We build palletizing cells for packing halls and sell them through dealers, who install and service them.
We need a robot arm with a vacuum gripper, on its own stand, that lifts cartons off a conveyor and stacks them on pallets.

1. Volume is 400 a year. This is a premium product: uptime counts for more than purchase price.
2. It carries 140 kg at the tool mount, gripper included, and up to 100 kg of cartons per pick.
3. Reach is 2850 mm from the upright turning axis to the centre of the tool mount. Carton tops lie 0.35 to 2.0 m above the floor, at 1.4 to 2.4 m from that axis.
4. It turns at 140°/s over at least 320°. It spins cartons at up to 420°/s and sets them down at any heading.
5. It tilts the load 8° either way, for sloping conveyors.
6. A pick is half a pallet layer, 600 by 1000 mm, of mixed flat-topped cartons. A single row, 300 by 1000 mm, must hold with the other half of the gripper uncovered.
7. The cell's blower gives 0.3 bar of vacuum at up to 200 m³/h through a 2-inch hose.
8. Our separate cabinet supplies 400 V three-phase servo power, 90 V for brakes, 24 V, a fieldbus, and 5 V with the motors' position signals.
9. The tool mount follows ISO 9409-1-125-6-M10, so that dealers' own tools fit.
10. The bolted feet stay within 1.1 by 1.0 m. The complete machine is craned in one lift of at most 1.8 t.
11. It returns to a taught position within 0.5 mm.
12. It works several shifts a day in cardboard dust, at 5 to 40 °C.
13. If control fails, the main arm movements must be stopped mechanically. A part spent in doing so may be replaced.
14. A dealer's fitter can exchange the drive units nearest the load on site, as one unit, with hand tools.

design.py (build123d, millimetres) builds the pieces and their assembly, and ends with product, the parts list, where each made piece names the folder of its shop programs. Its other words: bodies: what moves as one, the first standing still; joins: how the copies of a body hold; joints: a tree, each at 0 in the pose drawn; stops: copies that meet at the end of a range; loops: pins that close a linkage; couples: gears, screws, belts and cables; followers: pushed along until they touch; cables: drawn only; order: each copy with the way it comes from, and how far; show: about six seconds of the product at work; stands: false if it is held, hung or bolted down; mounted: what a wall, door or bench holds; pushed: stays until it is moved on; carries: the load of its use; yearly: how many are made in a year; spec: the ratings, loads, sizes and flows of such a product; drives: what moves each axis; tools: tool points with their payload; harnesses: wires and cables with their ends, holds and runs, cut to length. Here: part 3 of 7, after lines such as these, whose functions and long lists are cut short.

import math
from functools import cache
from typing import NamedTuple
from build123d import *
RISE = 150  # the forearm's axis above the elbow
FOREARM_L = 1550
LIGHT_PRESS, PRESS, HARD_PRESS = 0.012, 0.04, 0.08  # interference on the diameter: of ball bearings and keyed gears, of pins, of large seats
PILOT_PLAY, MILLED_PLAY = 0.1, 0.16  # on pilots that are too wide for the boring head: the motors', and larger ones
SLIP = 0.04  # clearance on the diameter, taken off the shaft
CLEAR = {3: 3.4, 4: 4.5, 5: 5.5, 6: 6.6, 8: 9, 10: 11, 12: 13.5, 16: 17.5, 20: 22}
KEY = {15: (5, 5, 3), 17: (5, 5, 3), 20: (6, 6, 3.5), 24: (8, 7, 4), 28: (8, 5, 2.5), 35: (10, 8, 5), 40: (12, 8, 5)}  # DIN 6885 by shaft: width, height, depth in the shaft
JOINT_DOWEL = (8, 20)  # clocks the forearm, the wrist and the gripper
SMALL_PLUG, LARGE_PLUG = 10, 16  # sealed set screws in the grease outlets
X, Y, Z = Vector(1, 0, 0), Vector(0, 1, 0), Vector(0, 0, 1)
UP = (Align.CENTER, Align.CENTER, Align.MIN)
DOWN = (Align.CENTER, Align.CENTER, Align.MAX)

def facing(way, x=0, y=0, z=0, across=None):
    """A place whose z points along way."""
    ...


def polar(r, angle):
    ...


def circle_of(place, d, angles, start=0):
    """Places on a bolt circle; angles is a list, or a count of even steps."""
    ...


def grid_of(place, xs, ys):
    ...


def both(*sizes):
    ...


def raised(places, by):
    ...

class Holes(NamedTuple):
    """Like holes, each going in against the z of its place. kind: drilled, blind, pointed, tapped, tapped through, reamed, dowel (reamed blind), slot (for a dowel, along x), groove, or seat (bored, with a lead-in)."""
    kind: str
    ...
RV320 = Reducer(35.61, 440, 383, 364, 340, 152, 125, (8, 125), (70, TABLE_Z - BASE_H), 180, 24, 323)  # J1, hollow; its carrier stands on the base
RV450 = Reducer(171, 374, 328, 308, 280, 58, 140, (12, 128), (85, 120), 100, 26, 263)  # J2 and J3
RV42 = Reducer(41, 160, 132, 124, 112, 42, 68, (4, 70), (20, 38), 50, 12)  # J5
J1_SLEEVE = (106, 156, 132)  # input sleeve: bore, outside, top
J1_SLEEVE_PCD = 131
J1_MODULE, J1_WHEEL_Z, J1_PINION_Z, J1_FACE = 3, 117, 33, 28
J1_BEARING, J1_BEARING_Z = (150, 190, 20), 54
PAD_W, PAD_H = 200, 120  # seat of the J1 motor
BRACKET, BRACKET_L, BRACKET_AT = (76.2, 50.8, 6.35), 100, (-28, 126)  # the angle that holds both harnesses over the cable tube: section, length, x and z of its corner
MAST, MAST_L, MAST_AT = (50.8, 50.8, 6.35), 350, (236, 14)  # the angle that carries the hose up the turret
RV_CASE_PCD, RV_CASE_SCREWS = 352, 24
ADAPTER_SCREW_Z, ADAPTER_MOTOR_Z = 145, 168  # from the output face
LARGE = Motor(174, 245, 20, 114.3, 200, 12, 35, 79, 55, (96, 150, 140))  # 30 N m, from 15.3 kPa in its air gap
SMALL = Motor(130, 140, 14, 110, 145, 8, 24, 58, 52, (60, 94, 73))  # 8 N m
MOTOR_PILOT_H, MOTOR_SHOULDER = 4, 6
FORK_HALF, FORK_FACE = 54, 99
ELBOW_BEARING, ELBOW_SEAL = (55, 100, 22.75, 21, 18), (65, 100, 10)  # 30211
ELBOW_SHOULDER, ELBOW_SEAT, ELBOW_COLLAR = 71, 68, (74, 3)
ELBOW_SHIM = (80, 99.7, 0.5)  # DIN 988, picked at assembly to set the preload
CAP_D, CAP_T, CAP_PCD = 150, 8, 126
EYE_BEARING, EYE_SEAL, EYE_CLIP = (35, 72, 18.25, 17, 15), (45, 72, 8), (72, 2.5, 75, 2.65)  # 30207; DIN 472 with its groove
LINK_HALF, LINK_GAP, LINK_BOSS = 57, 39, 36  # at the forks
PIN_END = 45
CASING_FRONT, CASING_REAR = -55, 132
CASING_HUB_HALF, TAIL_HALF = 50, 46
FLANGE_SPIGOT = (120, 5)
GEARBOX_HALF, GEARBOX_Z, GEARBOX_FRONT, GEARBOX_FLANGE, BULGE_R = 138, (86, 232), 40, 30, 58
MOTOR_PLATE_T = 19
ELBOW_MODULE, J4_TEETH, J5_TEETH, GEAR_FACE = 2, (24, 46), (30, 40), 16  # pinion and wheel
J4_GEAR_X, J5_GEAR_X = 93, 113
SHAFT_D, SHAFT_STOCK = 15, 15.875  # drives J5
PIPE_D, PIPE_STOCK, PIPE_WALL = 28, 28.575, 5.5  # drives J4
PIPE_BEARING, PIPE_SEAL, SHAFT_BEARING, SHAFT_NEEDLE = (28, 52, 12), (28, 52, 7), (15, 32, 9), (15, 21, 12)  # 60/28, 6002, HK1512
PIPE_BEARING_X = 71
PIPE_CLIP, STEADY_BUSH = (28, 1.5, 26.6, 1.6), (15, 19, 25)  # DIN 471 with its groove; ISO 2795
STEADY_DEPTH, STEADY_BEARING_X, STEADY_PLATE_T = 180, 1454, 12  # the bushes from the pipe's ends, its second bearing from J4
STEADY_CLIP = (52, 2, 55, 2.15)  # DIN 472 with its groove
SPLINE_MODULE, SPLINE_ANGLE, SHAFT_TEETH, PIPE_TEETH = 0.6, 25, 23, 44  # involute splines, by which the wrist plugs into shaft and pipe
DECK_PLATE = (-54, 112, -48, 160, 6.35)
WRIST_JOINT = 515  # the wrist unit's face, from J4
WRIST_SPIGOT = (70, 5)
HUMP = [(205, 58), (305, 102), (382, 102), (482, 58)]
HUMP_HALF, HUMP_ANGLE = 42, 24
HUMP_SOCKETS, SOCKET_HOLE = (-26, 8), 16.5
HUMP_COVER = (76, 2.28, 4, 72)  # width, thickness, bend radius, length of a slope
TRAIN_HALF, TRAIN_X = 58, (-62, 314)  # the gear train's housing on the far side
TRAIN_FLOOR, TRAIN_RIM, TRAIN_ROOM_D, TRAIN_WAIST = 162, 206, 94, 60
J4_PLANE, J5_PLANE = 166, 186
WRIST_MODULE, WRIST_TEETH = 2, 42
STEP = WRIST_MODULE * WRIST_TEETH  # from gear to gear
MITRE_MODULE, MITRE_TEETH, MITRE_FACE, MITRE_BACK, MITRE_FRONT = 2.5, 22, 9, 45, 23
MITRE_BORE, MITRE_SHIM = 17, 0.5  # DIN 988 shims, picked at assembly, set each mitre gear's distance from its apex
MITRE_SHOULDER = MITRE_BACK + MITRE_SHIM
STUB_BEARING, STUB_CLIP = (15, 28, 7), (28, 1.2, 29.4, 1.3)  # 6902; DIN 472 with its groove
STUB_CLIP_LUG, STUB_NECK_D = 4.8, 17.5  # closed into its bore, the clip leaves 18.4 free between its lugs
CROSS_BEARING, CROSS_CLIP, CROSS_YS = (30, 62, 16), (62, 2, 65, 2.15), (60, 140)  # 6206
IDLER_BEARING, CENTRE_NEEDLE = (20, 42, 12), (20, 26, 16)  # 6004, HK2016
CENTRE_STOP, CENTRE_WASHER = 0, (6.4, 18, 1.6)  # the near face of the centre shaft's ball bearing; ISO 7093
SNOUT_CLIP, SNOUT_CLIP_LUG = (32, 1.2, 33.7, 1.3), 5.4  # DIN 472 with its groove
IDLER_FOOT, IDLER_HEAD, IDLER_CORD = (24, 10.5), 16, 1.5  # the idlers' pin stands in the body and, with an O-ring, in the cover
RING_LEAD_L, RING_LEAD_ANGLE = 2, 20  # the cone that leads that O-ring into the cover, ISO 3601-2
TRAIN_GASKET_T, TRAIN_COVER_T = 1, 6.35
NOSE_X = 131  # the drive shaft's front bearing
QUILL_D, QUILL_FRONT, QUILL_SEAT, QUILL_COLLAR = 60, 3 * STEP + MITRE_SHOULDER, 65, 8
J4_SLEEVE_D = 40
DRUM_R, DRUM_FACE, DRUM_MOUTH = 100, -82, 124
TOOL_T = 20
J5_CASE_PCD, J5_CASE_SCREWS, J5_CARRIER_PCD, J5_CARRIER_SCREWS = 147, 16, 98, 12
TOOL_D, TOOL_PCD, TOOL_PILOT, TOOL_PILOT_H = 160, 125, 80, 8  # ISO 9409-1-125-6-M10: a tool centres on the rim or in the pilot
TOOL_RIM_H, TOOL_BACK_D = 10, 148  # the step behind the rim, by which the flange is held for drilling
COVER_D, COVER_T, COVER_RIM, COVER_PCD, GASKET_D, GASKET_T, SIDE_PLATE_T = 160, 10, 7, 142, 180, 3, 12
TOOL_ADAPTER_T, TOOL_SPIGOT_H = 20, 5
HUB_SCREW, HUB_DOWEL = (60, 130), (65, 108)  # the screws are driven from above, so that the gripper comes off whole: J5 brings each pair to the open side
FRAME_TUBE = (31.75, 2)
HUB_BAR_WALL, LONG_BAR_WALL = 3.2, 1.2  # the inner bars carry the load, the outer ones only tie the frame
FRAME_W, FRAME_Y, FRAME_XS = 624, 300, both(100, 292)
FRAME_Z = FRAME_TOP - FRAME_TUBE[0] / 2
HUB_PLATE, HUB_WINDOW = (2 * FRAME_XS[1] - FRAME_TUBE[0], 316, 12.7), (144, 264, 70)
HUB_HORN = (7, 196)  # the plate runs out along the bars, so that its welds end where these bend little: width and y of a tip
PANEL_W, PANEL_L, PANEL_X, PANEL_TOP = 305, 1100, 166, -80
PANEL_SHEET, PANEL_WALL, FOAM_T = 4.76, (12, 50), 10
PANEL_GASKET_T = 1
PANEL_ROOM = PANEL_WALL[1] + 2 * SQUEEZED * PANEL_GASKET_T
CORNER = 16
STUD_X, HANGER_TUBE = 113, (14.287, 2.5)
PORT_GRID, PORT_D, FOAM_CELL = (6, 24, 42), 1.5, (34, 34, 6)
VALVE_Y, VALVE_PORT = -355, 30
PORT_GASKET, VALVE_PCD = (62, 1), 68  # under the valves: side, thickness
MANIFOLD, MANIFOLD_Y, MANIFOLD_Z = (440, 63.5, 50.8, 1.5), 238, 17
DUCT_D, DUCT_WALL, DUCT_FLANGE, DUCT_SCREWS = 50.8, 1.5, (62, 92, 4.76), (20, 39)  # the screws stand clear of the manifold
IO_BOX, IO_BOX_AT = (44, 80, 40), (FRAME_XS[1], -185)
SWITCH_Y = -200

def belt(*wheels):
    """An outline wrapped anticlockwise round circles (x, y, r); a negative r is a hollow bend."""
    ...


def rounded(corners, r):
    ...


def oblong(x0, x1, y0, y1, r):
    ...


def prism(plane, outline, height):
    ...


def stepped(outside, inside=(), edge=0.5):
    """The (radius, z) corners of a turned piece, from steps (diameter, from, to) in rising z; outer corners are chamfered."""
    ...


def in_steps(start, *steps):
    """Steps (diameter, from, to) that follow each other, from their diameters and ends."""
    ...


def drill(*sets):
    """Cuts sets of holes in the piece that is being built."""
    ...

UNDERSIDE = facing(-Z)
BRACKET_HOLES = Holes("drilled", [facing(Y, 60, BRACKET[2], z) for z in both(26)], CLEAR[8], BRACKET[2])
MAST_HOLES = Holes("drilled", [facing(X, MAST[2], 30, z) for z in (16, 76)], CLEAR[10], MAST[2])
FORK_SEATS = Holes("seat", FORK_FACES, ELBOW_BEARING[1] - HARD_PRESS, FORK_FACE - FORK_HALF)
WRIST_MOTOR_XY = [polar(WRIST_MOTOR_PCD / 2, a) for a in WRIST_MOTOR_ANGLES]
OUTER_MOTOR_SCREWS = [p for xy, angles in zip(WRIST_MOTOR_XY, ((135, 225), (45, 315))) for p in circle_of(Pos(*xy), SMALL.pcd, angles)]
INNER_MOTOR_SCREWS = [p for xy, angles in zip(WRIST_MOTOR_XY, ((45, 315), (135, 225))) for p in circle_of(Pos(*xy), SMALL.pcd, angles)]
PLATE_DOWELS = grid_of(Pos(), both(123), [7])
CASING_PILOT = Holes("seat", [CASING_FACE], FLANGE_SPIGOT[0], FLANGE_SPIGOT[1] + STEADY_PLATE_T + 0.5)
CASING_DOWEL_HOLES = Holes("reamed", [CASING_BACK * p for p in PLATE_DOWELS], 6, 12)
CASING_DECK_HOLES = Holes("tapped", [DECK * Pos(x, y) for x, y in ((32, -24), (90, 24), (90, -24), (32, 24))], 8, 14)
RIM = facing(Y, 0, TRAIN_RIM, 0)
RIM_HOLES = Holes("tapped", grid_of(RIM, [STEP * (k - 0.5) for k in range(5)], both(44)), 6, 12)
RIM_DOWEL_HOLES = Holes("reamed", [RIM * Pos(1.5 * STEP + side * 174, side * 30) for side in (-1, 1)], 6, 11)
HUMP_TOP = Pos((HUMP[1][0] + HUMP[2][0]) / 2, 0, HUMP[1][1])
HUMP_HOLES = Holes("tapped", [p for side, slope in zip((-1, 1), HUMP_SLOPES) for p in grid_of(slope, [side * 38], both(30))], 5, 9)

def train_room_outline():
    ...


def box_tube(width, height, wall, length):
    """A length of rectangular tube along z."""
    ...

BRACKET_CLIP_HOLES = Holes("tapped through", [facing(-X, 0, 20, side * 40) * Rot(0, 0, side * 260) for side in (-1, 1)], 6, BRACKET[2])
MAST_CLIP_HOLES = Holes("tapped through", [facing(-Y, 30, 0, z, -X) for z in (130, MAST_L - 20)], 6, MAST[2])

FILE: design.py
def angle_bar(width, height, wall, start, end, *holes):
    """A length of angle along z, with its corner on the axis."""
    with BuildPart() as bar:
        with BuildSketch(Plane.XY.offset(start)):
            Rectangle(width, wall, align=Align.MIN)
            Rectangle(wall, height, align=Align.MIN)
        extrude(amount=end - start)
        drill(*holes)
    return bar.part


def make_harness_bracket():
    return angle_bar(*BRACKET, *both(BRACKET_L / 2), BRACKET_HOLES, BRACKET_CLIP_HOLES)


def make_hose_mast():
    return angle_bar(*MAST, 0, MAST_L, MAST_HOLES, MAST_CLIP_HOLES)


# ================================================================ turned pieces and shafts
def spline_flanks(teeth, play=0):
    """Root, pitch point and tip of each flank, in their order round the spline; play widens it for the coupling."""
    root, _, *others = tooth_flank(SPLINE_MODULE, teeth, 0, pressure=SPLINE_ANGLE)
    return [[polar(r + play, 360 * k / teeth + side * a) for r, a in (root, *others)][::-side] for k in range(teeth) for side in (-1, 1)]


def spline_outline(teeth, play=0):
    flanks = spline_flanks(teeth, play)
    return Face(Wire([edge for flank, following in zip(flanks, flanks[1:] + flanks[:1]) for edge in (Edge.make_three_point_arc(*flank), Edge.make_line(flank[-1], following[0]))]))


def turned(profile, *holes, keyways=(), spline=None):
    """A turned piece along z, with its holes, its keyways (shaft diameter, middle, length) toward +x, and its spline (teeth, from, to)."""
    with BuildPart() as piece:
        with BuildSketch(Plane.XZ):
            Polygon(*profile, align=None)
        revolve(axis=Axis.Z)
        drill(*holes)
        for d, middle, length in keyways:
            with BuildSketch(Plane.YZ.offset(d / 2)):
                with Locations((0, middle)):
                    SlotOverall(length, KEY[d][0], rotation=90)
            extrude(amount=KEY[d][2], both=True, mode=Mode.SUBTRACT)
        if spline:
            teeth, start, end = spline
            with BuildSketch(Plane.XY.offset(start)):
                Circle(SPLINE_MODULE * teeth)
                add(spline_outline(teeth), mode=Mode.SUBTRACT)
            extrude(amount=end - start, mode=Mode.SUBTRACT)
    return piece.part


# The round plate that closes a shoulder reducer and carries its motor. Both pilots are H7 and finished in one chucking: the input gear runs within 0.04 of the reducer's axis
ADAPTER_STEPS = ([(420, RV450.flange[0] + 4, ADAPTER_SCREW_Z), (316, ADAPTER_SCREW_Z, ADAPTER_MOTOR_Z)],
                 [(RV450.outside + 6, RV450.flange[0] + 4, RV450.flange[1]), (RV450.pilot, RV450.flange[1], RV450.case[1] + 2), (286, RV450.case[1] + 2, 144), (LARGE.pilot, 144, ADAPTER_MOTOR_Z)])
ADAPTER = stepped(*ADAPTER_STEPS, 1.5)
ADAPTER_FACE = Pos(0, 0, ADAPTER_MOTOR_Z)
ADAPTER_RING_HOLES = Holes("drilled", circle_of(Pos(0, 0, ADAPTER_SCREW_Z), RV_CASE_PCD, RV_CASE_SCREWS), CLEAR[12], ADAPTER_SCREW_Z - RV450.flange[1])
ADAPTER_MOTOR_HOLES = Holes("tapped through", circle_of(ADAPTER_FACE, LARGE.pcd, 4, 45), 12, 24)
ADAPTER_SMALL_HOLES = Holes("tapped through", circle_of(ADAPTER_FACE, 270, [0, 160]), 6, 24)  # clip, grease inlet

ELBOW_END = ELBOW_SHOULDER + ELBOW_BEARING[3]
# The seat is wider than the seals' lands, and the collar stops it in the casing; the shaft goes in chilled
ELBOW_SHAFT = stepped(in_steps(-ELBOW_END, (ELBOW_BEARING[0] + PRESS / 2, -ELBOW_SHOULDER), (ELBOW_SEAL[0], -CASING_HUB_HALF), (ELBOW_SEAT + HARD_PRESS, CASING_HUB_HALF),
                               (ELBOW_COLLAR[0], CASING_HUB_HALF + ELBOW_COLLAR[1]), (ELBOW_SEAL[0], ELBOW_SHOULDER), (ELBOW_BEARING[0] + PRESS / 2, ELBOW_END)), edge=0.7)
CAP_SPIGOT = FORK_FACE - ELBOW_SHOULDER - ELBOW_BEARING[2] - ELBOW_SHIM[2]
ELBOW_CAP = stepped([(FORK_SEATS.d - SLIP, -CAP_SPIGOT, 0), (CAP_D, 0, CAP_T)], [(88, -CAP_SPIGOT, 0), (0, 0, CAP_T)], 1)
CAP_HOLES = Holes("drilled", circle_of(Pos(0, 0, CAP_T), CAP_PCD, 6), CLEAR[8], CAP_T, 17.92)
CAP_GREASE_HOLE = Holes("tapped through", [Pos(0, 0, CAP_T)], SMALL_PLUG, CAP_T)

EYE_SPAN = EYE_CLIP[1] / 2 + EYE_BEARING[2]  # from the middle of an eye to the back of an inner ring
LINK_PIN = stepped([(EYE_BEARING[0] - SLIP, 1 - PIN_END, -EYE_SPAN), (EYE_BEARING[0] + LIGHT_PRESS, -EYE_SPAN, EYE_SPAN), (EYE_SEAL[0] - SLIP, EYE_SPAN, LINK_HALF)], edge=1)
LINK_PIN_HOLE = Holes("tapped", [facing(-Z, 0, 0, 1 - PIN_END)], 16, 32)
PIN_SPACER = stepped([(EYE_SEAL[0], -LINK_BOSS, -EYE_SPAN)], [(EYE_BEARING[0], -LINK_BOSS, -EYE_SPAN)])
PRELOAD_HALF = EYE_SPAN - EYE_BEARING[3]
# between the inner rings, faced to suit each pair; the outer rings centre it for the pin
PRELOAD_SPACER = stepped([(55.5, *both(PRELOAD_HALF))], [(EYE_BEARING[0] + 0.3, *both(PRELOAD_HALF))])

HOSE_POST = stepped([(20, 0, 125)], edge=1.5)
HOSE_POST_HOLE = Holes("tapped", [facing(-Z)], 8, 22)

# The two concentric drives in the forearm, measured from J4. The wrist has a stub for each, which its own bearings locate;
# splined couplings join the stubs to the long shaft and pipe, and slide as the forearm warms
SHAFT_CLIP, DRIVE_CLIP = (20, 1.2, 19, 1.3), (15, 1, 14.3, 1.1)  # DIN 471 with their grooves
SLEEVE_CLIP, SLEEVE_CLIP_BAND = (J4_SLEEVE_D, 1.5, 38.5, 1.6), 2.3  # snap ring SW 40 with its groove
CLIP_END, WHEEL_RECESS = 3, (42, 4)  # a shaft runs on past its gear for the clip; that of the J4 wheel lies in a recess
SHAFT_SEAT, MITRE_SEAT, IDLER_SEAT, PIPE_SEAT, CROSS_SEAT = (d + LIGHT_PRESS for d in (SHAFT_D, MITRE_BORE, IDLER_BEARING[0], PIPE_D, CROSS_BEARING[0]))
PIPE_LAND, PIPE_BODY = PIPE_D - LIGHT_PRESS, PIPE_D - 0.3  # nothing presses on the land over a needle bearing
MITRE_KEY = ((MITRE_FRONT + MITRE_BACK) / 2, 16)
SPLINE_X, SPLINE_GAP, SPLINE_PLAY, NECK_L = 484, 2, 0.06, 10  # the hob runs out in a neck
(J5_STUB_SPLINE, SHAFT_SPLINE), (J4_STUB_SPLINE, PIPE_SPLINE) = ([(teeth, x, x + length) for x in (SPLINE_X, SPLINE_X + length + SPLINE_GAP)] for teeth, length in ((SHAFT_TEETH, 18), (PIPE_TEETH, 26)))
(SHAFT_TIP, SHAFT_NECK), (PIPE_TIP, PIPE_NECK) = ((SPLINE_MODULE * (teeth + 2), SPLINE_MODULE * (teeth - 3)) for teeth in (SHAFT_TEETH, PIPE_TEETH))
SHAFT_COUPLING, PIPE_COUPLING = (stepped([(d, SPLINE_X, end)], [(SPLINE_MODULE * (teeth - 1.5), SPLINE_X, end)], 0.8) for d, (teeth, _, end) in ((19, SHAFT_SPLINE), (34, PIPE_SPLINE)))
J5_WHEEL_X, PIPE_STOP, PIPE_END = (FOREARM_L + x for x in (J5_GEAR_X, PIPE_BEARING_X - PIPE_BEARING[2], J4_GEAR_X + GEAR_FACE))
WHEEL_STOP = PIPE_END - WHEEL_RECESS[1]
NEEDLE_SEAT, PIPE_BORE, STUB_BORE = SHAFT_NEEDLE[1] - PRESS / 2, PIPE_STOCK - 2 * PIPE_WALL, 17.462
SHAFT_BODY, SHAFT_TRACK_X = SHAFT_D - 0.025, PIPE_END - 20  # pressed in, the steady bushes close to H7: the shaft is ground f7 from its tip to its needle bearing's track
DRIVE_SHAFT = stepped(in_steps(SHAFT_SPLINE[1], (SHAFT_BODY, SHAFT_SPLINE[2]), (SHAFT_NECK, SHAFT_SPLINE[2] + NECK_L), (SHAFT_BODY, SHAFT_TRACK_X), (SHAFT_D, J5_WHEEL_X - DRIVE_CLIP[3]),
                               (DRIVE_CLIP[2], J5_WHEEL_X), (SHAFT_SEAT, FOREARM_L + CASING_REAR + SHAFT_BEARING[2])), edge=0.3)
SHAFT_KEYWAYS = [(SHAFT_D, J5_WHEEL_X + 10, MITRE_KEY[1])]
PIPE_ENDS = [facing(Z * side, z=z) for side, z in ((-1, PIPE_SPLINE[1]), (1, PIPE_END))]
PIPE_SEATS = Holes("dowel", PIPE_ENDS, NEEDLE_SEAT, SHAFT_NEEDLE[2] + 1)  # round the shaft's coupling, and for its needle bearing
DRIVE_PIPE = stepped(in_steps(PIPE_SPLINE[1], (PIPE_TIP, PIPE_SPLINE[2]), (PIPE_NECK, PIPE_SPLINE[2] + NECK_L), (PIPE_BODY, STEADY_BEARING_X - 4), (PIPE_LAND, PIPE_STOP - 16),
                              (PIPE_D, PIPE_STOP - PIPE_CLIP[3]), (PIPE_CLIP[2], PIPE_STOP), (PIPE_SEAT, PIPE_END - GEAR_FACE), (PIPE_LAND, WHEEL_STOP),
                              (PIPE_CLIP[2], WHEEL_STOP + PIPE_CLIP[3]), (PIPE_LAND, PIPE_END)), [(PIPE_BORE, PIPE_SPLINE[1], PIPE_END)], 0.3)
PIPE_KEYWAYS = [(PIPE_D, FOREARM_L + PIPE_BEARING_X + 12, MITRE_KEY[1])]
# Two bushes, pressed against shoulders in the pipe, steady the shaft, and a second bearing steadies the pipe: the pair would whirl at 4400 rpm, and runs at 2870 at most
STEADY_HOLES = [Holes("pointed", PIPE_ENDS, STEADY_BUSH[1] + 0.5, STEADY_DEPTH - STEADY_BUSH[2] - 1), Holes("dowel", PIPE_ENDS, STEADY_BUSH[1], STEADY_DEPTH)]
STEADY_XS = (PIPE_SPLINE[1] + STEADY_DEPTH - STEADY_BUSH[2], PIPE_END - STEADY_DEPTH)
STEADY_PLATE_X = FOREARM_L + CASING_FRONT + CASING_PILOT.depth
STEADY_HOUSING = stepped(in_steps(STEADY_BEARING_X - 7, (64, STEADY_PLATE_X - STEADY_PLATE_T), (FLANGE_SPIGOT[0] + HARD_PRESS, STEADY_PLATE_X)),
                         in_steps(STEADY_BEARING_X - 7, (PIPE_BEARING[1] - LIGHT_PRESS, STEADY_BEARING_X - STEADY_CLIP[3]), (STEADY_CLIP[2], STEADY_BEARING_X),
                                  (PIPE_BEARING[1] - LIGHT_PRESS, STEADY_BEARING_X + PIPE_BEARING[2]), (46, STEADY_PLATE_X)), 0.8)
QUILL_BACK, QUILL_BEARING_X, STUB_BEARING_X = WRIST_JOINT - WRIST_SPIGOT[1], 460, 255
STUB_BEARING_BACK = STUB_BEARING_X + STUB_BEARING[2]
J5_STUB = stepped(in_steps(NOSE_X + 1, (SHAFT_D, 2 * STEP + MITRE_FRONT), (MITRE_SEAT, 2 * STEP + MITRE_SHOULDER), (20, 2 * STEP + MITRE_SHOULDER + 8), (STUB_NECK_D, STUB_BEARING_X), (SHAFT_SEAT, STUB_BEARING_BACK),
                           (DRIVE_CLIP[2], STUB_BEARING_BACK + DRIVE_CLIP[3]), (SHAFT_D, SPLINE_X - NECK_L), (SHAFT_NECK, SPLINE_X), (SHAFT_TIP, J5_STUB_SPLINE[2])), edge=0.3)

J4_STUB = stepped(in_steps(STUB_BEARING_X - 5, (35, 3 * STEP + MITRE_FRONT), (PIPE_SEAT, QUILL_FRONT + PIPE_BEARING[2]), (PIPE_LAND, SPLINE_X - NECK_L), (PIPE_NECK, SPLINE_X), (PIPE_TIP, J4_STUB_SPLINE[2])),
                  in_steps(STUB_BEARING_X - 5, (STUB_BEARING[1], STUB_BEARING_X - STUB_CLIP[3]), (STUB_CLIP[2], STUB_BEARING_X), (STUB_BEARING[1], STUB_BEARING_BACK), (24.5, STUB_BEARING_BACK + 4),
                           (STUB_BORE, QUILL_BEARING_X - 1), (NEEDLE_SEAT, QUILL_BEARING_X + SHAFT_NEEDLE[2]), (21.5, J4_STUB_SPLINE[2])))
J5_STUB_KEYWAYS, J4_STUB_KEYWAYS = ([(d, k * STEP + MITRE_KEY[0], MITRE_KEY[1])] for d, k in ((MITRE_BORE, 2), (PIPE_D, 3)))
QUILL = stepped(in_steps(QUILL_FRONT, (QUILL_D - 1, QUILL_BACK - QUILL_COLLAR - QUILL_SEAT + 2), (QUILL_D - SLIP, QUILL_BACK - QUILL_COLLAR), (WRIST_SPIGOT[0] - 0.5, QUILL_BACK)),
                in_steps(QUILL_FRONT, (PIPE_BEARING[1] - LIGHT_PRESS, QUILL_FRONT + PIPE_BEARING[2]), (47.625, QUILL_BEARING_X), (PIPE_BEARING[1] - LIGHT_PRESS, QUILL_BEARING_X + PIPE_BEARING[2]),
                         (PIPE_BEARING[1] + 0.15, QUILL_BACK)))

# the wrist's shafts, measured across the wrist
SPACER_T, IDLER_TOP, TRAIN_TOP = J5_PLANE - J4_PLANE - IDLER_BEARING[2], J5_PLANE + IDLER_BEARING[2], J5_PLANE + GEAR_FACE
CROSS_STEPS = in_steps(MITRE_FRONT, (MITRE_SEAT, MITRE_SHOULDER), (CROSS_SEAT, CROSS_YS[0] + CROSS_BEARING[2]), (37, CROSS_YS[1]), (CROSS_SEAT, J4_PLANE))
J4_GEAR_SEAT, J5_GEAR_SEAT = ([(IDLER_SEAT, top), (SHAFT_CLIP[2], top + SHAFT_CLIP[3]), (IDLER_SEAT, top + CLIP_END)] for top in (J4_PLANE + GEAR_FACE, TRAIN_TOP))
J4_CROSS_SHAFT, J5_CROSS_SHAFT = (stepped(CROSS_STEPS + in_steps(J4_PLANE, *seat)) for seat in (J4_GEAR_SEAT, J5_GEAR_SEAT))
# The side plate's snout carries the centre shaft's bearing 20 mm from the mesh, which then yields 0.03 at peak torque; an end screw hands the mitre gear's thrust to it
CENTRE_SHAFT = stepped(in_steps(CENTRE_STOP + 0.5, (SHAFT_SEAT, CENTRE_STOP + SHAFT_BEARING[2]), (MITRE_BORE - 2 * SLIP, MITRE_FRONT),
                                (MITRE_SEAT, MITRE_SHOULDER), (CENTRE_NEEDLE[0], J5_PLANE - 3), (24, J5_PLANE), *J5_GEAR_SEAT), edge=0.3)
CENTRE_SHAFT_HOLE = Holes("tapped", [facing(-Z, z=CENTRE_STOP + 0.5)], 6, 12)
J4_KEYWAYS, J5_KEYWAYS = ([(MITRE_BORE, *MITRE_KEY), (20, plane + GEAR_FACE / 2, 12)] for plane in (J4_PLANE, J5_PLANE))
IDLER_GROOVE = (IDLER_HEAD - 1.6 * IDLER_CORD, TRAIN_RIM + 3.5, TRAIN_RIM + 5.5)
IDLER_PIN = stepped(in_steps(TRAIN_FLOOR - IDLER_FOOT[1], (IDLER_FOOT[0] + PRESS, TRAIN_FLOOR), (32, J4_PLANE), (IDLER_SEAT, IDLER_TOP), (SHAFT_CLIP[2], IDLER_TOP + SHAFT_CLIP[3]), (IDLER_SEAT, TRAIN_TOP),
                             (IDLER_HEAD - SLIP / 2, IDLER_GROOVE[1]), IDLER_GROOVE[::2], (IDLER_HEAD - SLIP / 2, TRAIN_RIM + 8)), edge=0.6)
GEAR_SPACER = stepped([(26, 0, SPACER_T)], [(20.1, 0, SPACER_T)], 0.3)

# the near side of the pitch housing, measured outward from its face
SNOUT_SEAT = DRUM_FACE - CENTRE_STOP
SNOUT_GROOVE = SNOUT_SEAT - SHAFT_BEARING[2]
SNOUT_END, SNOUT_ROOT = SNOUT_GROOVE - 5, SNOUT_SEAT + 34  # its neck passes over the teeth of the J5 mitre gear
SIDE_PLATE_STEPS = (in_steps(SNOUT_END, (42, SNOUT_SEAT + 8), (36, SNOUT_ROOT), (64, -5), (DRUM_MOUTH - MILLED_PLAY, 0), (2 * DRUM_R, SIDE_PLATE_T)),
                    in_steps(SNOUT_END, (SHAFT_BEARING[1] - LIGHT_PRESS, SNOUT_GROOVE - SNOUT_CLIP[3]), (SNOUT_CLIP[2], SNOUT_GROOVE), (SHAFT_BEARING[1] - LIGHT_PRESS, SNOUT_SEAT), (27, SNOUT_ROOT + 8), (44, SIDE_PLATE_T)))
SIDE_PLATE = stepped(*SIDE_PLATE_STEPS, 0.8)
SIDE_PLATE_HOLES = Holes("drilled", circle_of(Pos(0, 0, SIDE_PLATE_T), COVER_PCD, 10), CLEAR[6], SIDE_PLATE_T)
WRIST_COVER = stepped([(COVER_D, 0, COVER_RIM), (COVER_PCD - 18, COVER_RIM, COVER_T)], edge=1)
COVER_HOLES = Holes("drilled", circle_of(Pos(0, 0, COVER_RIM), COVER_PCD, 10), CLEAR[6], COVER_RIM)
COVER_CLIP_HOLE = Holes("tapped through", [Pos(0, -COVER_PCD / 2, COVER_RIM) * Rot(0, 0, 90)], 6, COVER_RIM)
COVER_GREASE_HOLE = Holes("tapped through", [Pos(0, 0, COVER_T)], 6, COVER_T)

TOOL_FLANGE = stepped([(TOOL_D, 0, TOOL_RIM_H), (TOOL_BACK_D, TOOL_RIM_H, TOOL_T)], [(TOOL_PILOT, 0, TOOL_PILOT_H), (RV42.spigot, TOOL_PILOT_H, TOOL_T)], 0.8)
TOOL_HOLES = Holes("tapped through", circle_of(UNDERSIDE, TOOL_PCD, 6), 10, TOOL_T)
TOOL_DOWEL_HOLE = Holes("reamed", circle_of(UNDERSIDE, TOOL_PCD, [90]), 10, TOOL_T)
TOOL_COUNTERBORES = Holes("blind", circle_of(UNDERSIDE, J5_CARRIER_PCD, J5_CARRIER_SCREWS, 15), 14, 8.5)
TOOL_CARRIER_HOLES = Holes("drilled", raised(TOOL_COUNTERBORES.places, -8.5), CLEAR[8], TOOL_T - 8.5)


def make_motor_adapter():
    return turned(ADAPTER, ADAPTER_RING_HOLES, ADAPTER_MOTOR_HOLES, ADAPTER_SMALL_HOLES)


def make_elbow_shaft():
    return turned(ELBOW_SHAFT)


def make_elbow_cap():
    return turned(ELBOW_CAP, CAP_HOLES, CAP_GREASE_HOLE)


def make_link_pin():
    return turned(LINK_PIN, LINK_PIN_HOLE)


def make_pin_spacer():
    return turned(PIN_SPACER)


def make_preload_spacer():
    return turned(PRELOAD_SPACER)


def make_hose_post():
    return turned(HOSE_POST, HOSE_POST_HOLE)


def make_drive_shaft():
    return turned(DRIVE_SHAFT, keyways=SHAFT_KEYWAYS, spline=SHAFT_SPLINE)


def make_drive_pipe():
    return turned(DRIVE_PIPE, PIPE_SEATS, *STEADY_HOLES, keyways=PIPE_KEYWAYS, spline=PIPE_SPLINE)


def make_steady_housing():
    return turned(STEADY_HOUSING)


def make_j4_stub():
    return turned(J4_STUB, keyways=J4_STUB_KEYWAYS, spline=J4_STUB_SPLINE)


def make_j5_stub():
    return turned(J5_STUB, keyways=J5_STUB_KEYWAYS, spline=J5_STUB_SPLINE)


def coupling(profile, spline):
    teeth, _, end = spline
    with BuildPart() as sleeve:
        add(turned(profile))
        with BuildSketch(Plane.XY.offset(SPLINE_X)):
            add(spline_outline(teeth, SPLINE_PLAY))
        extrude(amount=end - SPLINE_X, mode=Mode.SUBTRACT)
    return sleeve.part


def make_shaft_coupling():
    return coupling(SHAFT_COUPLING, SHAFT_SPLINE)


def make_pipe_coupling():
    return coupling(PIPE_COUPLING, PIPE_SPLINE)


def make_quill():
    return turned(QUILL)


def make_j4_cross_shaft():
    return turned(J4_CROSS_SHAFT, keyways=J4_KEYWAYS)


def make_j5_cross_shaft():
    return turned(J5_CROSS_SHAFT, keyways=J5_KEYWAYS)


def make_centre_shaft():
    return turned(CENTRE_SHAFT, CENTRE_SHAFT_HOLE, keyways=J5_KEYWAYS)


def make_idler_pin():
    return turned(IDLER_PIN)


def make_gear_spacer():
    return turned(GEAR_SPACER)


def make_side_plate():
    return turned(SIDE_PLATE, SIDE_PLATE_HOLES)


def make_wrist_cover():
    return turned(WRIST_COVER, COVER_HOLES, COVER_GREASE_HOLE, COVER_CLIP_HOLE)


def make_tool_flange():
    return turned(TOOL_FLANGE, TOOL_HOLES, TOOL_DOWEL_HOLE, TOOL_COUNTERBORES, TOOL_CARRIER_HOLES)


# ================================================================ spur gears
class Gear(NamedTuple):
    module: float
    teeth: int
    face: tuple  # from z, to z
    bore: list  # steps
    shaft: int = 0  # the diameter that its key is for
    hub: tuple = ()  # steps


# The teeth are finish-hobbed last, to ISO 1328 grade 7, in blanks that are already hardened and tempered to 32 HRC, so that no quench warps them.
# Their flanks bear 520 MPa at rated torque and 790 at the peak. With a tooth grinder they would be case-hardened and ground
PRESSURE_ANGLE, BACKLASH = 20, 0.025  # backlash: taken off each tooth, in modules
J1_GEAR_Z = J1_SLEEVE[2] - RV320.flange[1]
MOTOR_X = CASING_REAR + MOTOR_PLATE_T - MOTOR_SHOULDER
CENTRE_GEAR = Gear(J1_MODULE, J1_WHEEL_Z, (J1_GEAR_Z, J1_GEAR_Z + J1_FACE), [(J1_SLEEVE[0] + 6, J1_GEAR_Z, J1_BEARING_Z + J1_BEARING[2])],
                   hub=((160, J1_GEAR_Z + J1_FACE, J1_BEARING_Z), (J1_BEARING[0] + LIGHT_PRESS, J1_BEARING_Z, J1_BEARING_Z + J1_BEARING[2])))
CENTRE_GEAR_HOLES = Holes("drilled", circle_of(Pos(0, 0, J1_BEARING_Z + J1_BEARING[2]), J1_SLEEVE_PCD, 6), CLEAR[8], J1_BEARING_Z + J1_BEARING[2] - J1_GEAR_Z)
PINION_SEAT_Z = PAD_H - LARGE.shaft_l - 1
J1_PINION = Gear(J1_MODULE, J1_PINION_Z, (J1_GEAR_Z - 1, J1_GEAR_Z + J1_FACE + 1), [(46, J1_GEAR_Z - 1, PINION_SEAT_Z), (LARGE.shaft, PINION_SEAT_Z, PAD_H - MOTOR_SHOULDER)], LARGE.shaft,
                 ((58, J1_GEAR_Z + J1_FACE + 1, PAD_H - MOTOR_SHOULDER),))
PINION_END, PINION_HUB = MOTOR_X + MOTOR_SHOULDER - SMALL.shaft_l - 0.5, 38  # the wrist's pinions stand proud of their shafts, and an end screw draws each against its motor's shoulder
PINION_BORE, PINION_WASHER = [(SMALL.shaft - LIGHT_PRESS, PINION_END, MOTOR_X)], (9, 28, 3)  # ISO 7094
J4_PINION = Gear(ELBOW_MODULE, J4_TEETH[0], (PINION_END, J4_GEAR_X + GEAR_FACE), PINION_BORE, SMALL.shaft, ((PINION_HUB, J4_GEAR_X + GEAR_FACE, MOTOR_X),))
J5_PINION = Gear(ELBOW_MODULE, J5_TEETH[0], (J5_GEAR_X, J5_GEAR_X + GEAR_FACE), PINION_BORE, SMALL.shaft, ((PINION_HUB, PINION_END, J5_GEAR_X), (PINION_HUB, J5_GEAR_X + GEAR_FACE, MOTOR_X)))
J4_WHEEL = Gear(ELBOW_MODULE, J4_TEETH[1], (J4_GEAR_X, J4_GEAR_X + GEAR_FACE), in_steps(PIPE_BEARING_X, (PIPE_D, WHEEL_STOP - FOREARM_L), (WHEEL_RECESS[0], J4_GEAR_X + GEAR_FACE)), PIPE_D,
                ((40, PIPE_BEARING_X, J4_GEAR_X),))
PULLER_HOLES = Holes("tapped through", circle_of(Pos(0, 0, J4_GEAR_X + GEAR_FACE), 62, 2, 90), 6, GEAR_FACE)
J5_WHEEL = Gear(ELBOW_MODULE, J5_TEETH[1], (J5_GEAR_X, J5_GEAR_X + GEAR_FACE), [(SHAFT_D, J5_GEAR_X, CASING_REAR)], SHAFT_D, ((25, J5_GEAR_X + GEAR_FACE, CASING_REAR),))
WRIST_GEAR, SLEEVE_GEAR = (Gear(WRIST_MODULE, WRIST_TEETH, (0, GEAR_FACE), [(d - tight, 0, GEAR_FACE)], d) for d, tight in ((20, 0), (J4_SLEEVE_D, LIGHT_PRESS)))
IDLER_GEAR = Gear(WRIST_MODULE, WRIST_TEETH, (0, GEAR_FACE), [(IDLER_BEARING[1] - LIGHT_PRESS, 0, IDLER_BEARING[2]), (37, IDLER_BEARING[2], GEAR_FACE)])


def tooth_flank(module, teeth, thinning, depth=1.25, pressure=PRESSURE_ANGLE):
    """(radius, degrees from the tooth's middle) at the root, at the start of the involute, at the pitch circle and at the tip."""
    pitch = module * teeth / 2
    base, root = pitch * math.cos(math.radians(pressure)), pitch - depth * module

    def involute(r):
        angle = math.acos(min(base / r, 1))
        return math.tan(angle) - angle

    return [(r, math.degrees((math.pi / 2 - thinning) * module / 2 / pitch + involute(pitch) - involute(r))) for r in (root, max(base, root + 0.2 * module), pitch, pitch + module)]


def keyway_top(d):
    return d / 2 + KEY[d][1] - KEY[d][2] + 0.3


def spur_gear(gear, *holes):
    """A tooth and the keyway point to +x."""
    flank, step = tooth_flank(gear.module, gear.teeth, BACKLASH), 360 / gear.teeth
    edges = []
    for k in range(gear.teeth):
        rising, falling = ([polar(r, k * step + side * a) for r, a in flank] for side in (-1, 1))
        edges += [Edge.make_line(*rising[:2]), Edge.make_three_point_arc(*rising[1:]), Edge.make_line(rising[3], falling[3]), Edge.make_three_point_arc(*falling[:0:-1]),
                  Edge.make_line(*falling[1::-1]), Edge.make_line(falling[0], polar(flank[0][0], (k + 1) * step - flank[0][1]))]
    (first, start, _), (last, _, end) = gear.bore[0], gear.bore[-1]
    bore = [(0, start), (first / 2 + 0.5, start), (first / 2, start + 0.5), *[(d / 2, z) for d, *zs in gear.bore for z in zs][1:-1], (last / 2, end - 0.5), (last / 2 + 0.5, end), (0, end)]
    with BuildPart() as wheel:
        extrude(Pos(0, 0, gear.face[0]) * Face(Wire(edges)), gear.face[1] - gear.face[0], Z)
        if gear.hub:
            add(turned(stepped(gear.hub, edge=0)))
        add(turned(bore), mode=Mode.SUBTRACT)
        drill(*holes)
        if gear.shaft:
            Box(keyway_top(gear.shaft), KEY[gear.shaft][0], 400, align=(Align.MIN, Align.CENTER, Align.CENTER), mode=Mode.SUBTRACT)
    return wheel.part


def mesh_turn(wheel, pinion, toward):
    """How far a pinion is turned that meshes with its wheel in that direction."""
    return toward + 180 + (180 + toward * wheel.teeth) / pinion.teeth


def make_centre_gear():
    return spur_gear(CENTRE_GEAR, CENTRE_GEAR_HOLES)


def make_j1_pinion():
    return spur_gear(J1_PINION)


def make_j4_pinion():
    return spur_gear(J4_PINION)


def make_j5_pinion():
    return spur_gear(J5_PINION)


def make_j4_wheel():
    return spur_gear(J4_WHEEL, PULLER_HOLES)


def make_j5_wheel():
    return spur_gear(J5_WHEEL)


def make_wrist_gear():
    return spur_gear(WRIST_GEAR)


def make_sleeve_gear():
    return spur_gear(SLEEVE_GEAR)


def make_idler_gear():
    return spur_gear(IDLER_GEAR)


# ================================================================ plates and covers of the arm
MOTOR_PLATE_FACE = Pos(0, 0, MOTOR_PLATE_T)
PLATE_PILOTS = Holes("seat", [MOTOR_PLATE_FACE * Pos(*xy) for xy in WRIST_MOTOR_XY], SMALL.pilot + PILOT_PLAY, MOTOR_PILOT_H + 1)
PLATE_PINION_HOLES = Holes("drilled", PLATE_PILOTS.places, 68, MOTOR_PLATE_T)
PLATE_CLEAR_HOLES = Holes("drilled", [MOTOR_PLATE_FACE * p for p in OUTER_MOTOR_SCREWS], CLEAR[8], MOTOR_PLATE_T)
PLATE_TAPPED_HOLES = Holes("tapped through", [MOTOR_PLATE_FACE * p for p in INNER_MOTOR_SCREWS], 8, MOTOR_PLATE_T)
PLATE_BEARING_SEAT = Holes("seat", [UNDERSIDE], SHAFT_BEARING[1] - LIGHT_PRESS, SHAFT_BEARING[2])
PLATE_RELIEF = Holes("blind", [UNDERSIDE], 26, SHAFT_BEARING[2] + 1.5)
PLATE_DOWEL_HOLE, PLATE_DOWEL_SLOT = (Holes(kind, [p * UNDERSIDE], CASING_DOWEL_HOLES.d, 8) for kind, p in zip(("reamed", "slot"), PLATE_DOWELS))
DECK_TOP = Pos(0, 0, DECK_PLATE[4])
VALVE_BLOCK, VALVE_BLOCK_AT = (52, 46, 64), (-26, -20)
DECK_VALVE_HOLES = Holes("tapped through", circle_of(DECK_TOP * Pos(*VALVE_BLOCK_AT), 48, [40, 220]), 4, DECK_PLATE[4])
DECK_CLIP_HOLE = Holes("tapped through", [DECK_TOP * Pos(30, DECK_PLATE[3] - 14)], 6, DECK_PLATE[4])
TRAIN_GREASE_HOLE = Holes("tapped through", [Pos(STEP / 2, 0, TRAIN_COVER_T)], 6, TRAIN_COVER_T)
TRAIN_PIN_HOLE = Holes("reamed", [Pos(STEP, 0, TRAIN_COVER_T)], IDLER_HEAD, TRAIN_COVER_T)
TRAIN_PIN_MOUTH, TRAIN_MOUTH_D = facing(-Z, STEP), IDLER_HEAD + 2 * RING_LEAD_L * math.tan(math.radians(RING_LEAD_ANGLE))
TRAIN_DOWEL_HOLES = Holes("reamed", [RIM.inverse() * p for p in raised(RIM_DOWEL_HOLES.places, TRAIN_COVER_T)], RIM_DOWEL_HOLES.d, TRAIN_COVER_T)


def motor_plate_outline():
    return oblong(*both(GEARBOX_HALF), *(z - RISE for z in GEARBOX_Z), 8)


def make_motor_plate():
    with BuildPart() as plate:
        extrude(motor_plate_outline(), MOTOR_PLATE_T)
        drill(PLATE_PILOTS, PLATE_PINION_HOLES, PLATE_CLEAR_HOLES, PLATE_TAPPED_HOLES, PLATE_BEARING_SEAT, PLATE_RELIEF, PLATE_DOWEL_HOLE, PLATE_DOWEL_SLOT)
    return plate.part


def make_deck_plate():
    front, rear, near, far, thickness = DECK_PLATE
    with BuildPart() as plate:
        with BuildSketch():
            add(rounded([(front, near), (rear, near), (rear, -near), (48, far), (-12, far), (front, -near)], 8))
            with Locations(*[(p.position.X, p.position.Y) for p in CASING_DECK_HOLES.places]):
                Circle(CLEAR[8] / 2, mode=Mode.SUBTRACT)
        extrude(amount=thickness)
        drill(DECK_VALVE_HOLES, DECK_CLIP_HOLE)
    return plate.part


def rim_outline():
    with BuildSketch() as outline:
        add(oblong(TRAIN_X[0] + 6, TRAIN_X[1] - 6, *both(TRAIN_HALF - 5), 8))
        with Locations(*[RIM.inverse() * place for place in RIM_HOLES.places]):
            Circle(CLEAR[6] / 2, mode=Mode.SUBTRACT)
    return outline.sketch


def make_train_cover():
    with BuildPart() as cover:
        extrude(rim_outline(), TRAIN_COVER_T)
        drill(TRAIN_GREASE_HOLE, TRAIN_PIN_HOLE, TRAIN_DOWEL_HOLES)
        with Locations(TRAIN_PIN_MOUTH):
            Cone(IDLER_HEAD / 2, TRAIN_MOUTH_D / 2, RING_LEAD_L, align=DOWN, mode=Mode.SUBTRACT)
    return cover.part


def make_train_gasket():
    with BuildPart() as gasket:
        with BuildSketch():
            add(rim_outline())
            add(train_room_outline(), mode=Mode.SUBTRACT)
            with Locations(*raised(TRAIN_DOWEL_HOLES.places, -TRAIN_COVER_T)):
                Circle(CLEAR[6] / 2, mode=Mode.SUBTRACT)
        extrude(amount=TRAIN_GASKET_T)
    return gasket.part


def make_cover_gasket():
    with BuildPart() as gasket:
        with BuildSketch():
            Circle(GASKET_D / 2)
            Circle(COVER_PCD / 2 - 12, mode=Mode.SUBTRACT)
            with PolarLocations(COVER_PCD / 2, len(COVER_HOLES.places)):
                Circle(CLEAR[6] / 2, mode=Mode.SUBTRACT)
        extrude(amount=GASKET_T)
    return gasket.part


def make_hump_cover():
    width, thickness, radius, slope = HUMP_COVER
    half, (run, fall) = (HUMP[2][0] - HUMP[1][0]) / 2, polar(slope, HUMP_ANGLE)
    lift, out = polar(thickness, HUMP_ANGLE)
    knee = half + thickness * math.tan(math.radians(HUMP_ANGLE / 2))
    side = [(half, 0), (half + run, -fall), (half + run + out, lift - fall), (knee, thickness)]
    with BuildPart() as cover:
        with BuildSketch(Plane.XZ) as ridge:
            Polygon(*side, *[(-x, z) for x, z in side[::-1]], align=None)
            fillet(ridge.vertices().filter_by(lambda v: abs(v.Y) < 0.01), radius)
            fillet(ridge.vertices().group_by(Axis.Y)[-1], radius + thickness)
        extrude(amount=width / 2, both=True)
        drill(Holes("drilled", [HUMP_TOP.inverse() * p for p in raised(HUMP_HOLES.places, thickness)], CLEAR[5], thickness),
              Holes("drilled", grid_of(Pos(0, 0, thickness), HUMP_SOCKETS, [0]), SOCKET_HOLE, thickness))
    return cover.part


# ================================================================ gripper
STUD_XS = [panel + x for panel in both(PANEL_X) for x in both(STUD_X)]
CROSS_BAR_HOLES = [Holes("drilled", [facing(Y * side, 0, side * FRAME_TUBE[0] / 2, x) for x in STUD_XS], d, FRAME_TUBE[1]) for side, d in ((1, CLEAR[8]), (-1, 15))]
LONG_BAR_L = 2 * FRAME_Y - FRAME_TUBE[0]
HUB_BAR_HOLES = Holes("tapped through", [facing(-Y, 0, -FRAME_TUBE[0] / 2, IO_BOX_AT[1] + y) for y in both(IO_BOX[1] / 2 + 6)], 3, HUB_BAR_WALL)  # also the weld's vents
LONG_BAR_VENT = Holes("drilled", [facing(Y, 0, FRAME_TUBE[0] / 2)], 3, LONG_BAR_WALL)
HANGER_L = FRAME_Z + FRAME_TUBE[0] / 2 - FRAME_TUBE[1] - PANEL_TOP  # it bears on the bar's upper wall, so that its screw doesn't crush the tube
PANEL_POST = stepped([(18, 0, PANEL_ROOM)])
PANEL_POST_HOLES = Holes("tapped", [Pos(0, 0, PANEL_ROOM)], 8, 20), Holes("tapped", [UNDERSIDE], 4, 13)
POST_XY = [(x, y) for x in both(STUD_X) for y in both(FRAME_Y)] + [(0, y) for y in both(105, 315)]  # the middle row props the sheets against the vacuum
WALL_LENGTHS = (PANEL_L - 2 * CORNER, PANEL_W - 2 * CORNER)
WALL_SCREWS = (range(-510, 511, 170), (-110, 0, 110))  # the vacuum pushes a wall in with 135 N for each screw
LONG_WALL_HOLES, SHORT_WALL_HOLES = (Holes("tapped", [facing(Y * side, 0, side * PANEL_WALL[1] / 2, z) for side in (-1, 1) for z in zs], 4, 12) for zs in WALL_SCREWS)
CORNER_HOLES = Holes("tapped", [facing(Z * side, 0, 0, side * PANEL_WALL[1] / 2) for side in (-1, 1)], 4, 13)
CORNER_XY = [(x, y) for x in both((PANEL_W - CORNER) / 2) for y in both((PANEL_L - CORNER) / 2)]
WALL_X, WALL_Y = (PANEL_W - PANEL_WALL[0]) / 2, (PANEL_L - PANEL_WALL[0]) / 2
PANEL_SCREW_XY = CORNER_XY + [(x, y) for x in both(WALL_X) for y in WALL_SCREWS[0]] + [(x, y) for x in WALL_SCREWS[1] for y in both(WALL_Y)]
SHEET_FACE = Pos(0, 0, PANEL_SHEET)
PANEL_SCREW_HOLES = Holes("drilled", [SHEET_FACE * Pos(*xy) for xy in PANEL_SCREW_XY], CLEAR[4], PANEL_SHEET, 8.96)
PORT_PLATE_HOLES = PANEL_SCREW_HOLES._replace(places=[SHEET_FACE * Pos(*xy) for xy in PANEL_SCREW_XY + POST_XY])
PORTS = Holes("drilled", grid_of(SHEET_FACE, *([PORT_GRID[2] * (k - (count - 1) / 2) for k in range(count)] for count in PORT_GRID[:2])), PORT_D, PANEL_SHEET)
DUCT_SCREW_PLACES, VALVE_SCREW_PLACES = grid_of(Pos(), both(DUCT_SCREWS[0]), both(DUCT_SCREWS[1])), circle_of(Pos(), VALVE_PCD, 4, 45)
PANEL_DUCT_HOLES, PANEL_VALVE_HOLES = (Holes("tapped through", [SHEET_FACE * Pos(0, y) * p for p in places], 4, PANEL_SHEET) for y, places in ((MANIFOLD_Y, DUCT_SCREW_PLACES), (VALVE_Y, VALVE_SCREW_PLACES)))
PANEL_SWITCH_HOLE = Holes("tapped through", [SHEET_FACE * Pos(0, SWITCH_Y)], 5, PANEL_SHEET)
TOOL_ADAPTER_FACE = UNDERSIDE * Pos(0, 0, TOOL_ADAPTER_T)
GRIPPER_COUNTERBORES = Holes("blind", raised(TOOL_HOLES.places, TOOL_ADAPTER_T), 17, 10.5)
GRIPPER_SCREW_HOLES = Holes("drilled", raised(GRIPPER_COUNTERBORES.places, -GRIPPER_COUNTERBORES.depth), CLEAR[10], TOOL_ADAPTER_T - GRIPPER_COUNTERBORES.depth)
GRIPPER_DOWEL_SLOT = Holes("slot", [facing(Z, *p.position, p.position) for p in TOOL_DOWEL_HOLE.places], TOOL_DOWEL_HOLE.d, 10)
HUB_COUNTERBORES = GRIPPER_COUNTERBORES._replace(places=grid_of(Pos(), both(HUB_SCREW[0]), both(HUB_SCREW[1])))
HUB_SCREW_HOLES = GRIPPER_SCREW_HOLES._replace(places=raised(HUB_COUNTERBORES.places, -HUB_COUNTERBORES.depth))
HUB_DOWEL_HOLES = Holes("reamed", [TOOL_ADAPTER_FACE * Pos(side * Vector(HUB_DOWEL)) for side in (-1, 1)], JOINT_DOWEL[0], TOOL_ADAPTER_T)
TOOL_ADAPTER_BORE = Holes("drilled", [TOOL_ADAPTER_FACE], 68, TOOL_ADAPTER_T + TOOL_SPIGOT_H)

HUB_PLATE_HOLES = Holes("tapped through", raised(HUB_COUNTERBORES.places, HUB_PLATE[2]), 10, HUB_PLATE[2])
HUB_PLATE_DOWELS = [facing(Z, x, y, HUB_PLATE[2], (x, y, 0)) for x, y, _ in (p.position for p in HUB_DOWEL_HOLES.places)]
HUB_PLATE_DOWEL_HOLE, HUB_PLATE_SLOT = (Holes(kind, [p], JOINT_DOWEL[0], HUB_PLATE[2]) for kind, p in zip(("reamed", "slot"), HUB_PLATE_DOWELS))


def tool_adapter_outline():
    x, y = HUB_SCREW
    return belt(*[(side * across, side * along, r) for side in (1, -1) for across, along, r in ((x, y, 14), (0, y - 20, -32), (-x, y, 14))])


def make_tool_adapter():
    """Its upper face mates with ISO 9409-1-125-6-M10."""
    with BuildPart() as adapter:
        extrude(tool_adapter_outline(), TOOL_ADAPTER_T, -Z)
        Cylinder((TOOL_PILOT - SLIP) / 2, TOOL_SPIGOT_H, align=UP)
        drill(GRIPPER_COUNTERBORES, GRIPPER_SCREW_HOLES, GRIPPER_DOWEL_SLOT, HUB_COUNTERBORES, HUB_SCREW_HOLES, HUB_DOWEL_HOLES, TOOL_ADAPTER_BORE)
    return adapter.part


def make_hub_plate():
    (x, y), (tip, reach) = (size / 2 for size in HUB_PLATE[:2]), HUB_HORN
    horn = [(x, reach), (x - tip, reach), (x - 2.5 * tip, y + 1.5 * tip), (x - 6 * tip, y)]
    end = horn + [(-across, along) for across, along in horn[::-1]]
    with BuildPart() as plate:
        with BuildSketch():
            add(rounded(end + [(-across, -along) for across, along in end], 3))
            RectangleRounded(*HUB_WINDOW, mode=Mode.SUBTRACT)
        extrude(amount=HUB_PLATE[2])
        drill(HUB_PLATE_HOLES, HUB_PLATE_DOWEL_HOLE, HUB_PLATE_SLOT)
    return plate.part


def make_cross_bar():
    with BuildPart() as bar:
        add(box_tube(FRAME_TUBE[0], *FRAME_TUBE, FRAME_W))
        drill(*CROSS_BAR_HOLES)
    return bar.part


def frame_bar(wall, holes):
    with BuildPart() as bar:
        add(box_tube(FRAME_TUBE[0], FRAME_TUBE[0], wall, LONG_BAR_L))
        drill(holes)
    return bar.part


def make_hub_bar():
    return frame_bar(HUB_BAR_WALL, HUB_BAR_HOLES)


def make_long_bar():
    return frame_bar(LONG_BAR_WALL, LONG_BAR_VENT)


def round_tube(d, wall, length):
    with BuildPart() as tube:
        Cylinder(d / 2, length, align=UP)
        Cylinder(d / 2 - wall, length, align=UP, mode=Mode.SUBTRACT)
    return tube.part


def make_hanger():
    return round_tube(*HANGER_TUBE, HANGER_L)


def make_panel_post():
    return turned(PANEL_POST, *PANEL_POST_HOLES)


def make_panel_top():
    with BuildPart() as plate:
        with BuildSketch():
            RectangleRounded(PANEL_W, PANEL_L, 2)
            with GridLocations(2 * STUD_X, 2 * FRAME_Y, 2, 2):
                Circle(CLEAR[8] / 2, mode=Mode.SUBTRACT)
            for y, d in ((MANIFOLD_Y, DUCT_D - 2 * DUCT_WALL), (VALVE_Y, VALVE_PORT)):
                with Locations((0, y)):
                    Circle(d / 2, mode=Mode.SUBTRACT)
        extrude(amount=PANEL_SHEET)
        drill(PANEL_SCREW_HOLES, PANEL_DUCT_HOLES, PANEL_VALVE_HOLES, PANEL_SWITCH_HOLE)
    return plate.part


def make_port_plate():
    """A port that no carton covers leaks under 1 m3/h, so the vacuum stands with one panel bare."""
    with BuildPart() as plate:
        with BuildSketch():
            RectangleRounded(PANEL_W, PANEL_L, 2)
        extrude(amount=PANEL_SHEET)
        drill(PORT_PLATE_HOLES, PORTS)
    return plate.part


def make_foam_pad():
    """At 0.3 bar of vacuum the cells of both pads pull 9700 N: friction then holds 100 kg with 4400 N sideways, where J1 at full speed and reach asks 1700 N."""
    cell = prism(Plane.XY, RectangleRounded(*FOAM_CELL), FOAM_T)
    with BuildPart() as pad:
        with BuildSketch():
            RectangleRounded(PANEL_W, PANEL_L, 2)
        extrude(amount=FOAM_T)
        with Locations(*raised(PORTS.places, -PANEL_SHEET)):
            add(cell, mode=Mode.SUBTRACT)
    return pad.part


def make_panel_gasket():
    with BuildPart() as gasket:
        with BuildSketch():
            RectangleRounded(PANEL_W, PANEL_L, 2)
            RectangleRounded(PANEL_W - 2 * PANEL_WALL[0], PANEL_L - 2 * PANEL_WALL[0], CORNER - PANEL_WALL[0], mode=Mode.SUBTRACT)
            with Locations(*PANEL_SCREW_XY):
                Circle(CLEAR[4] / 2, mode=Mode.SUBTRACT)
        extrude(amount=PANEL_GASKET_T)
    return gasket.part


def port_ring(width, length, thickness, screws):
    with BuildPart() as plate:
        with BuildSketch():
            RectangleRounded(width, length, 10)
            Circle(DUCT_D / 2 - DUCT_WALL, mode=Mode.SUBTRACT)
            with Locations(*screws):
                Circle(CLEAR[4] / 2, mode=Mode.SUBTRACT)
        extrude(amount=thickness)
    return plate.part


def make_port_gasket():
    return port_ring(PORT_GASKET[0], *PORT_GASKET, VALVE_SCREW_PLACES)


def make_duct_gasket():
    return port_ring(*DUCT_FLANGE[:2], PORT_GASKET[1], DUCT_SCREW_PLACES)


def wall_section():
    """The corners of the panel's extruded wall, with two lines on its outside at +x, and of its hollow."""
    x, y = PANEL_WALL[0] / 2, PANEL_WALL[1] / 2
    lines = [corner for middle in both(8) for corner in ((x, middle - 1.5), (x - 1, middle - 0.5), (x - 1, middle + 0.5), (x, middle + 1.5))]
    return [(-x, -y), (x, -y), *lines, (x, y), (-x, y)], [(-4, -8), (3, -8), (3, 8), (-4, 8)]
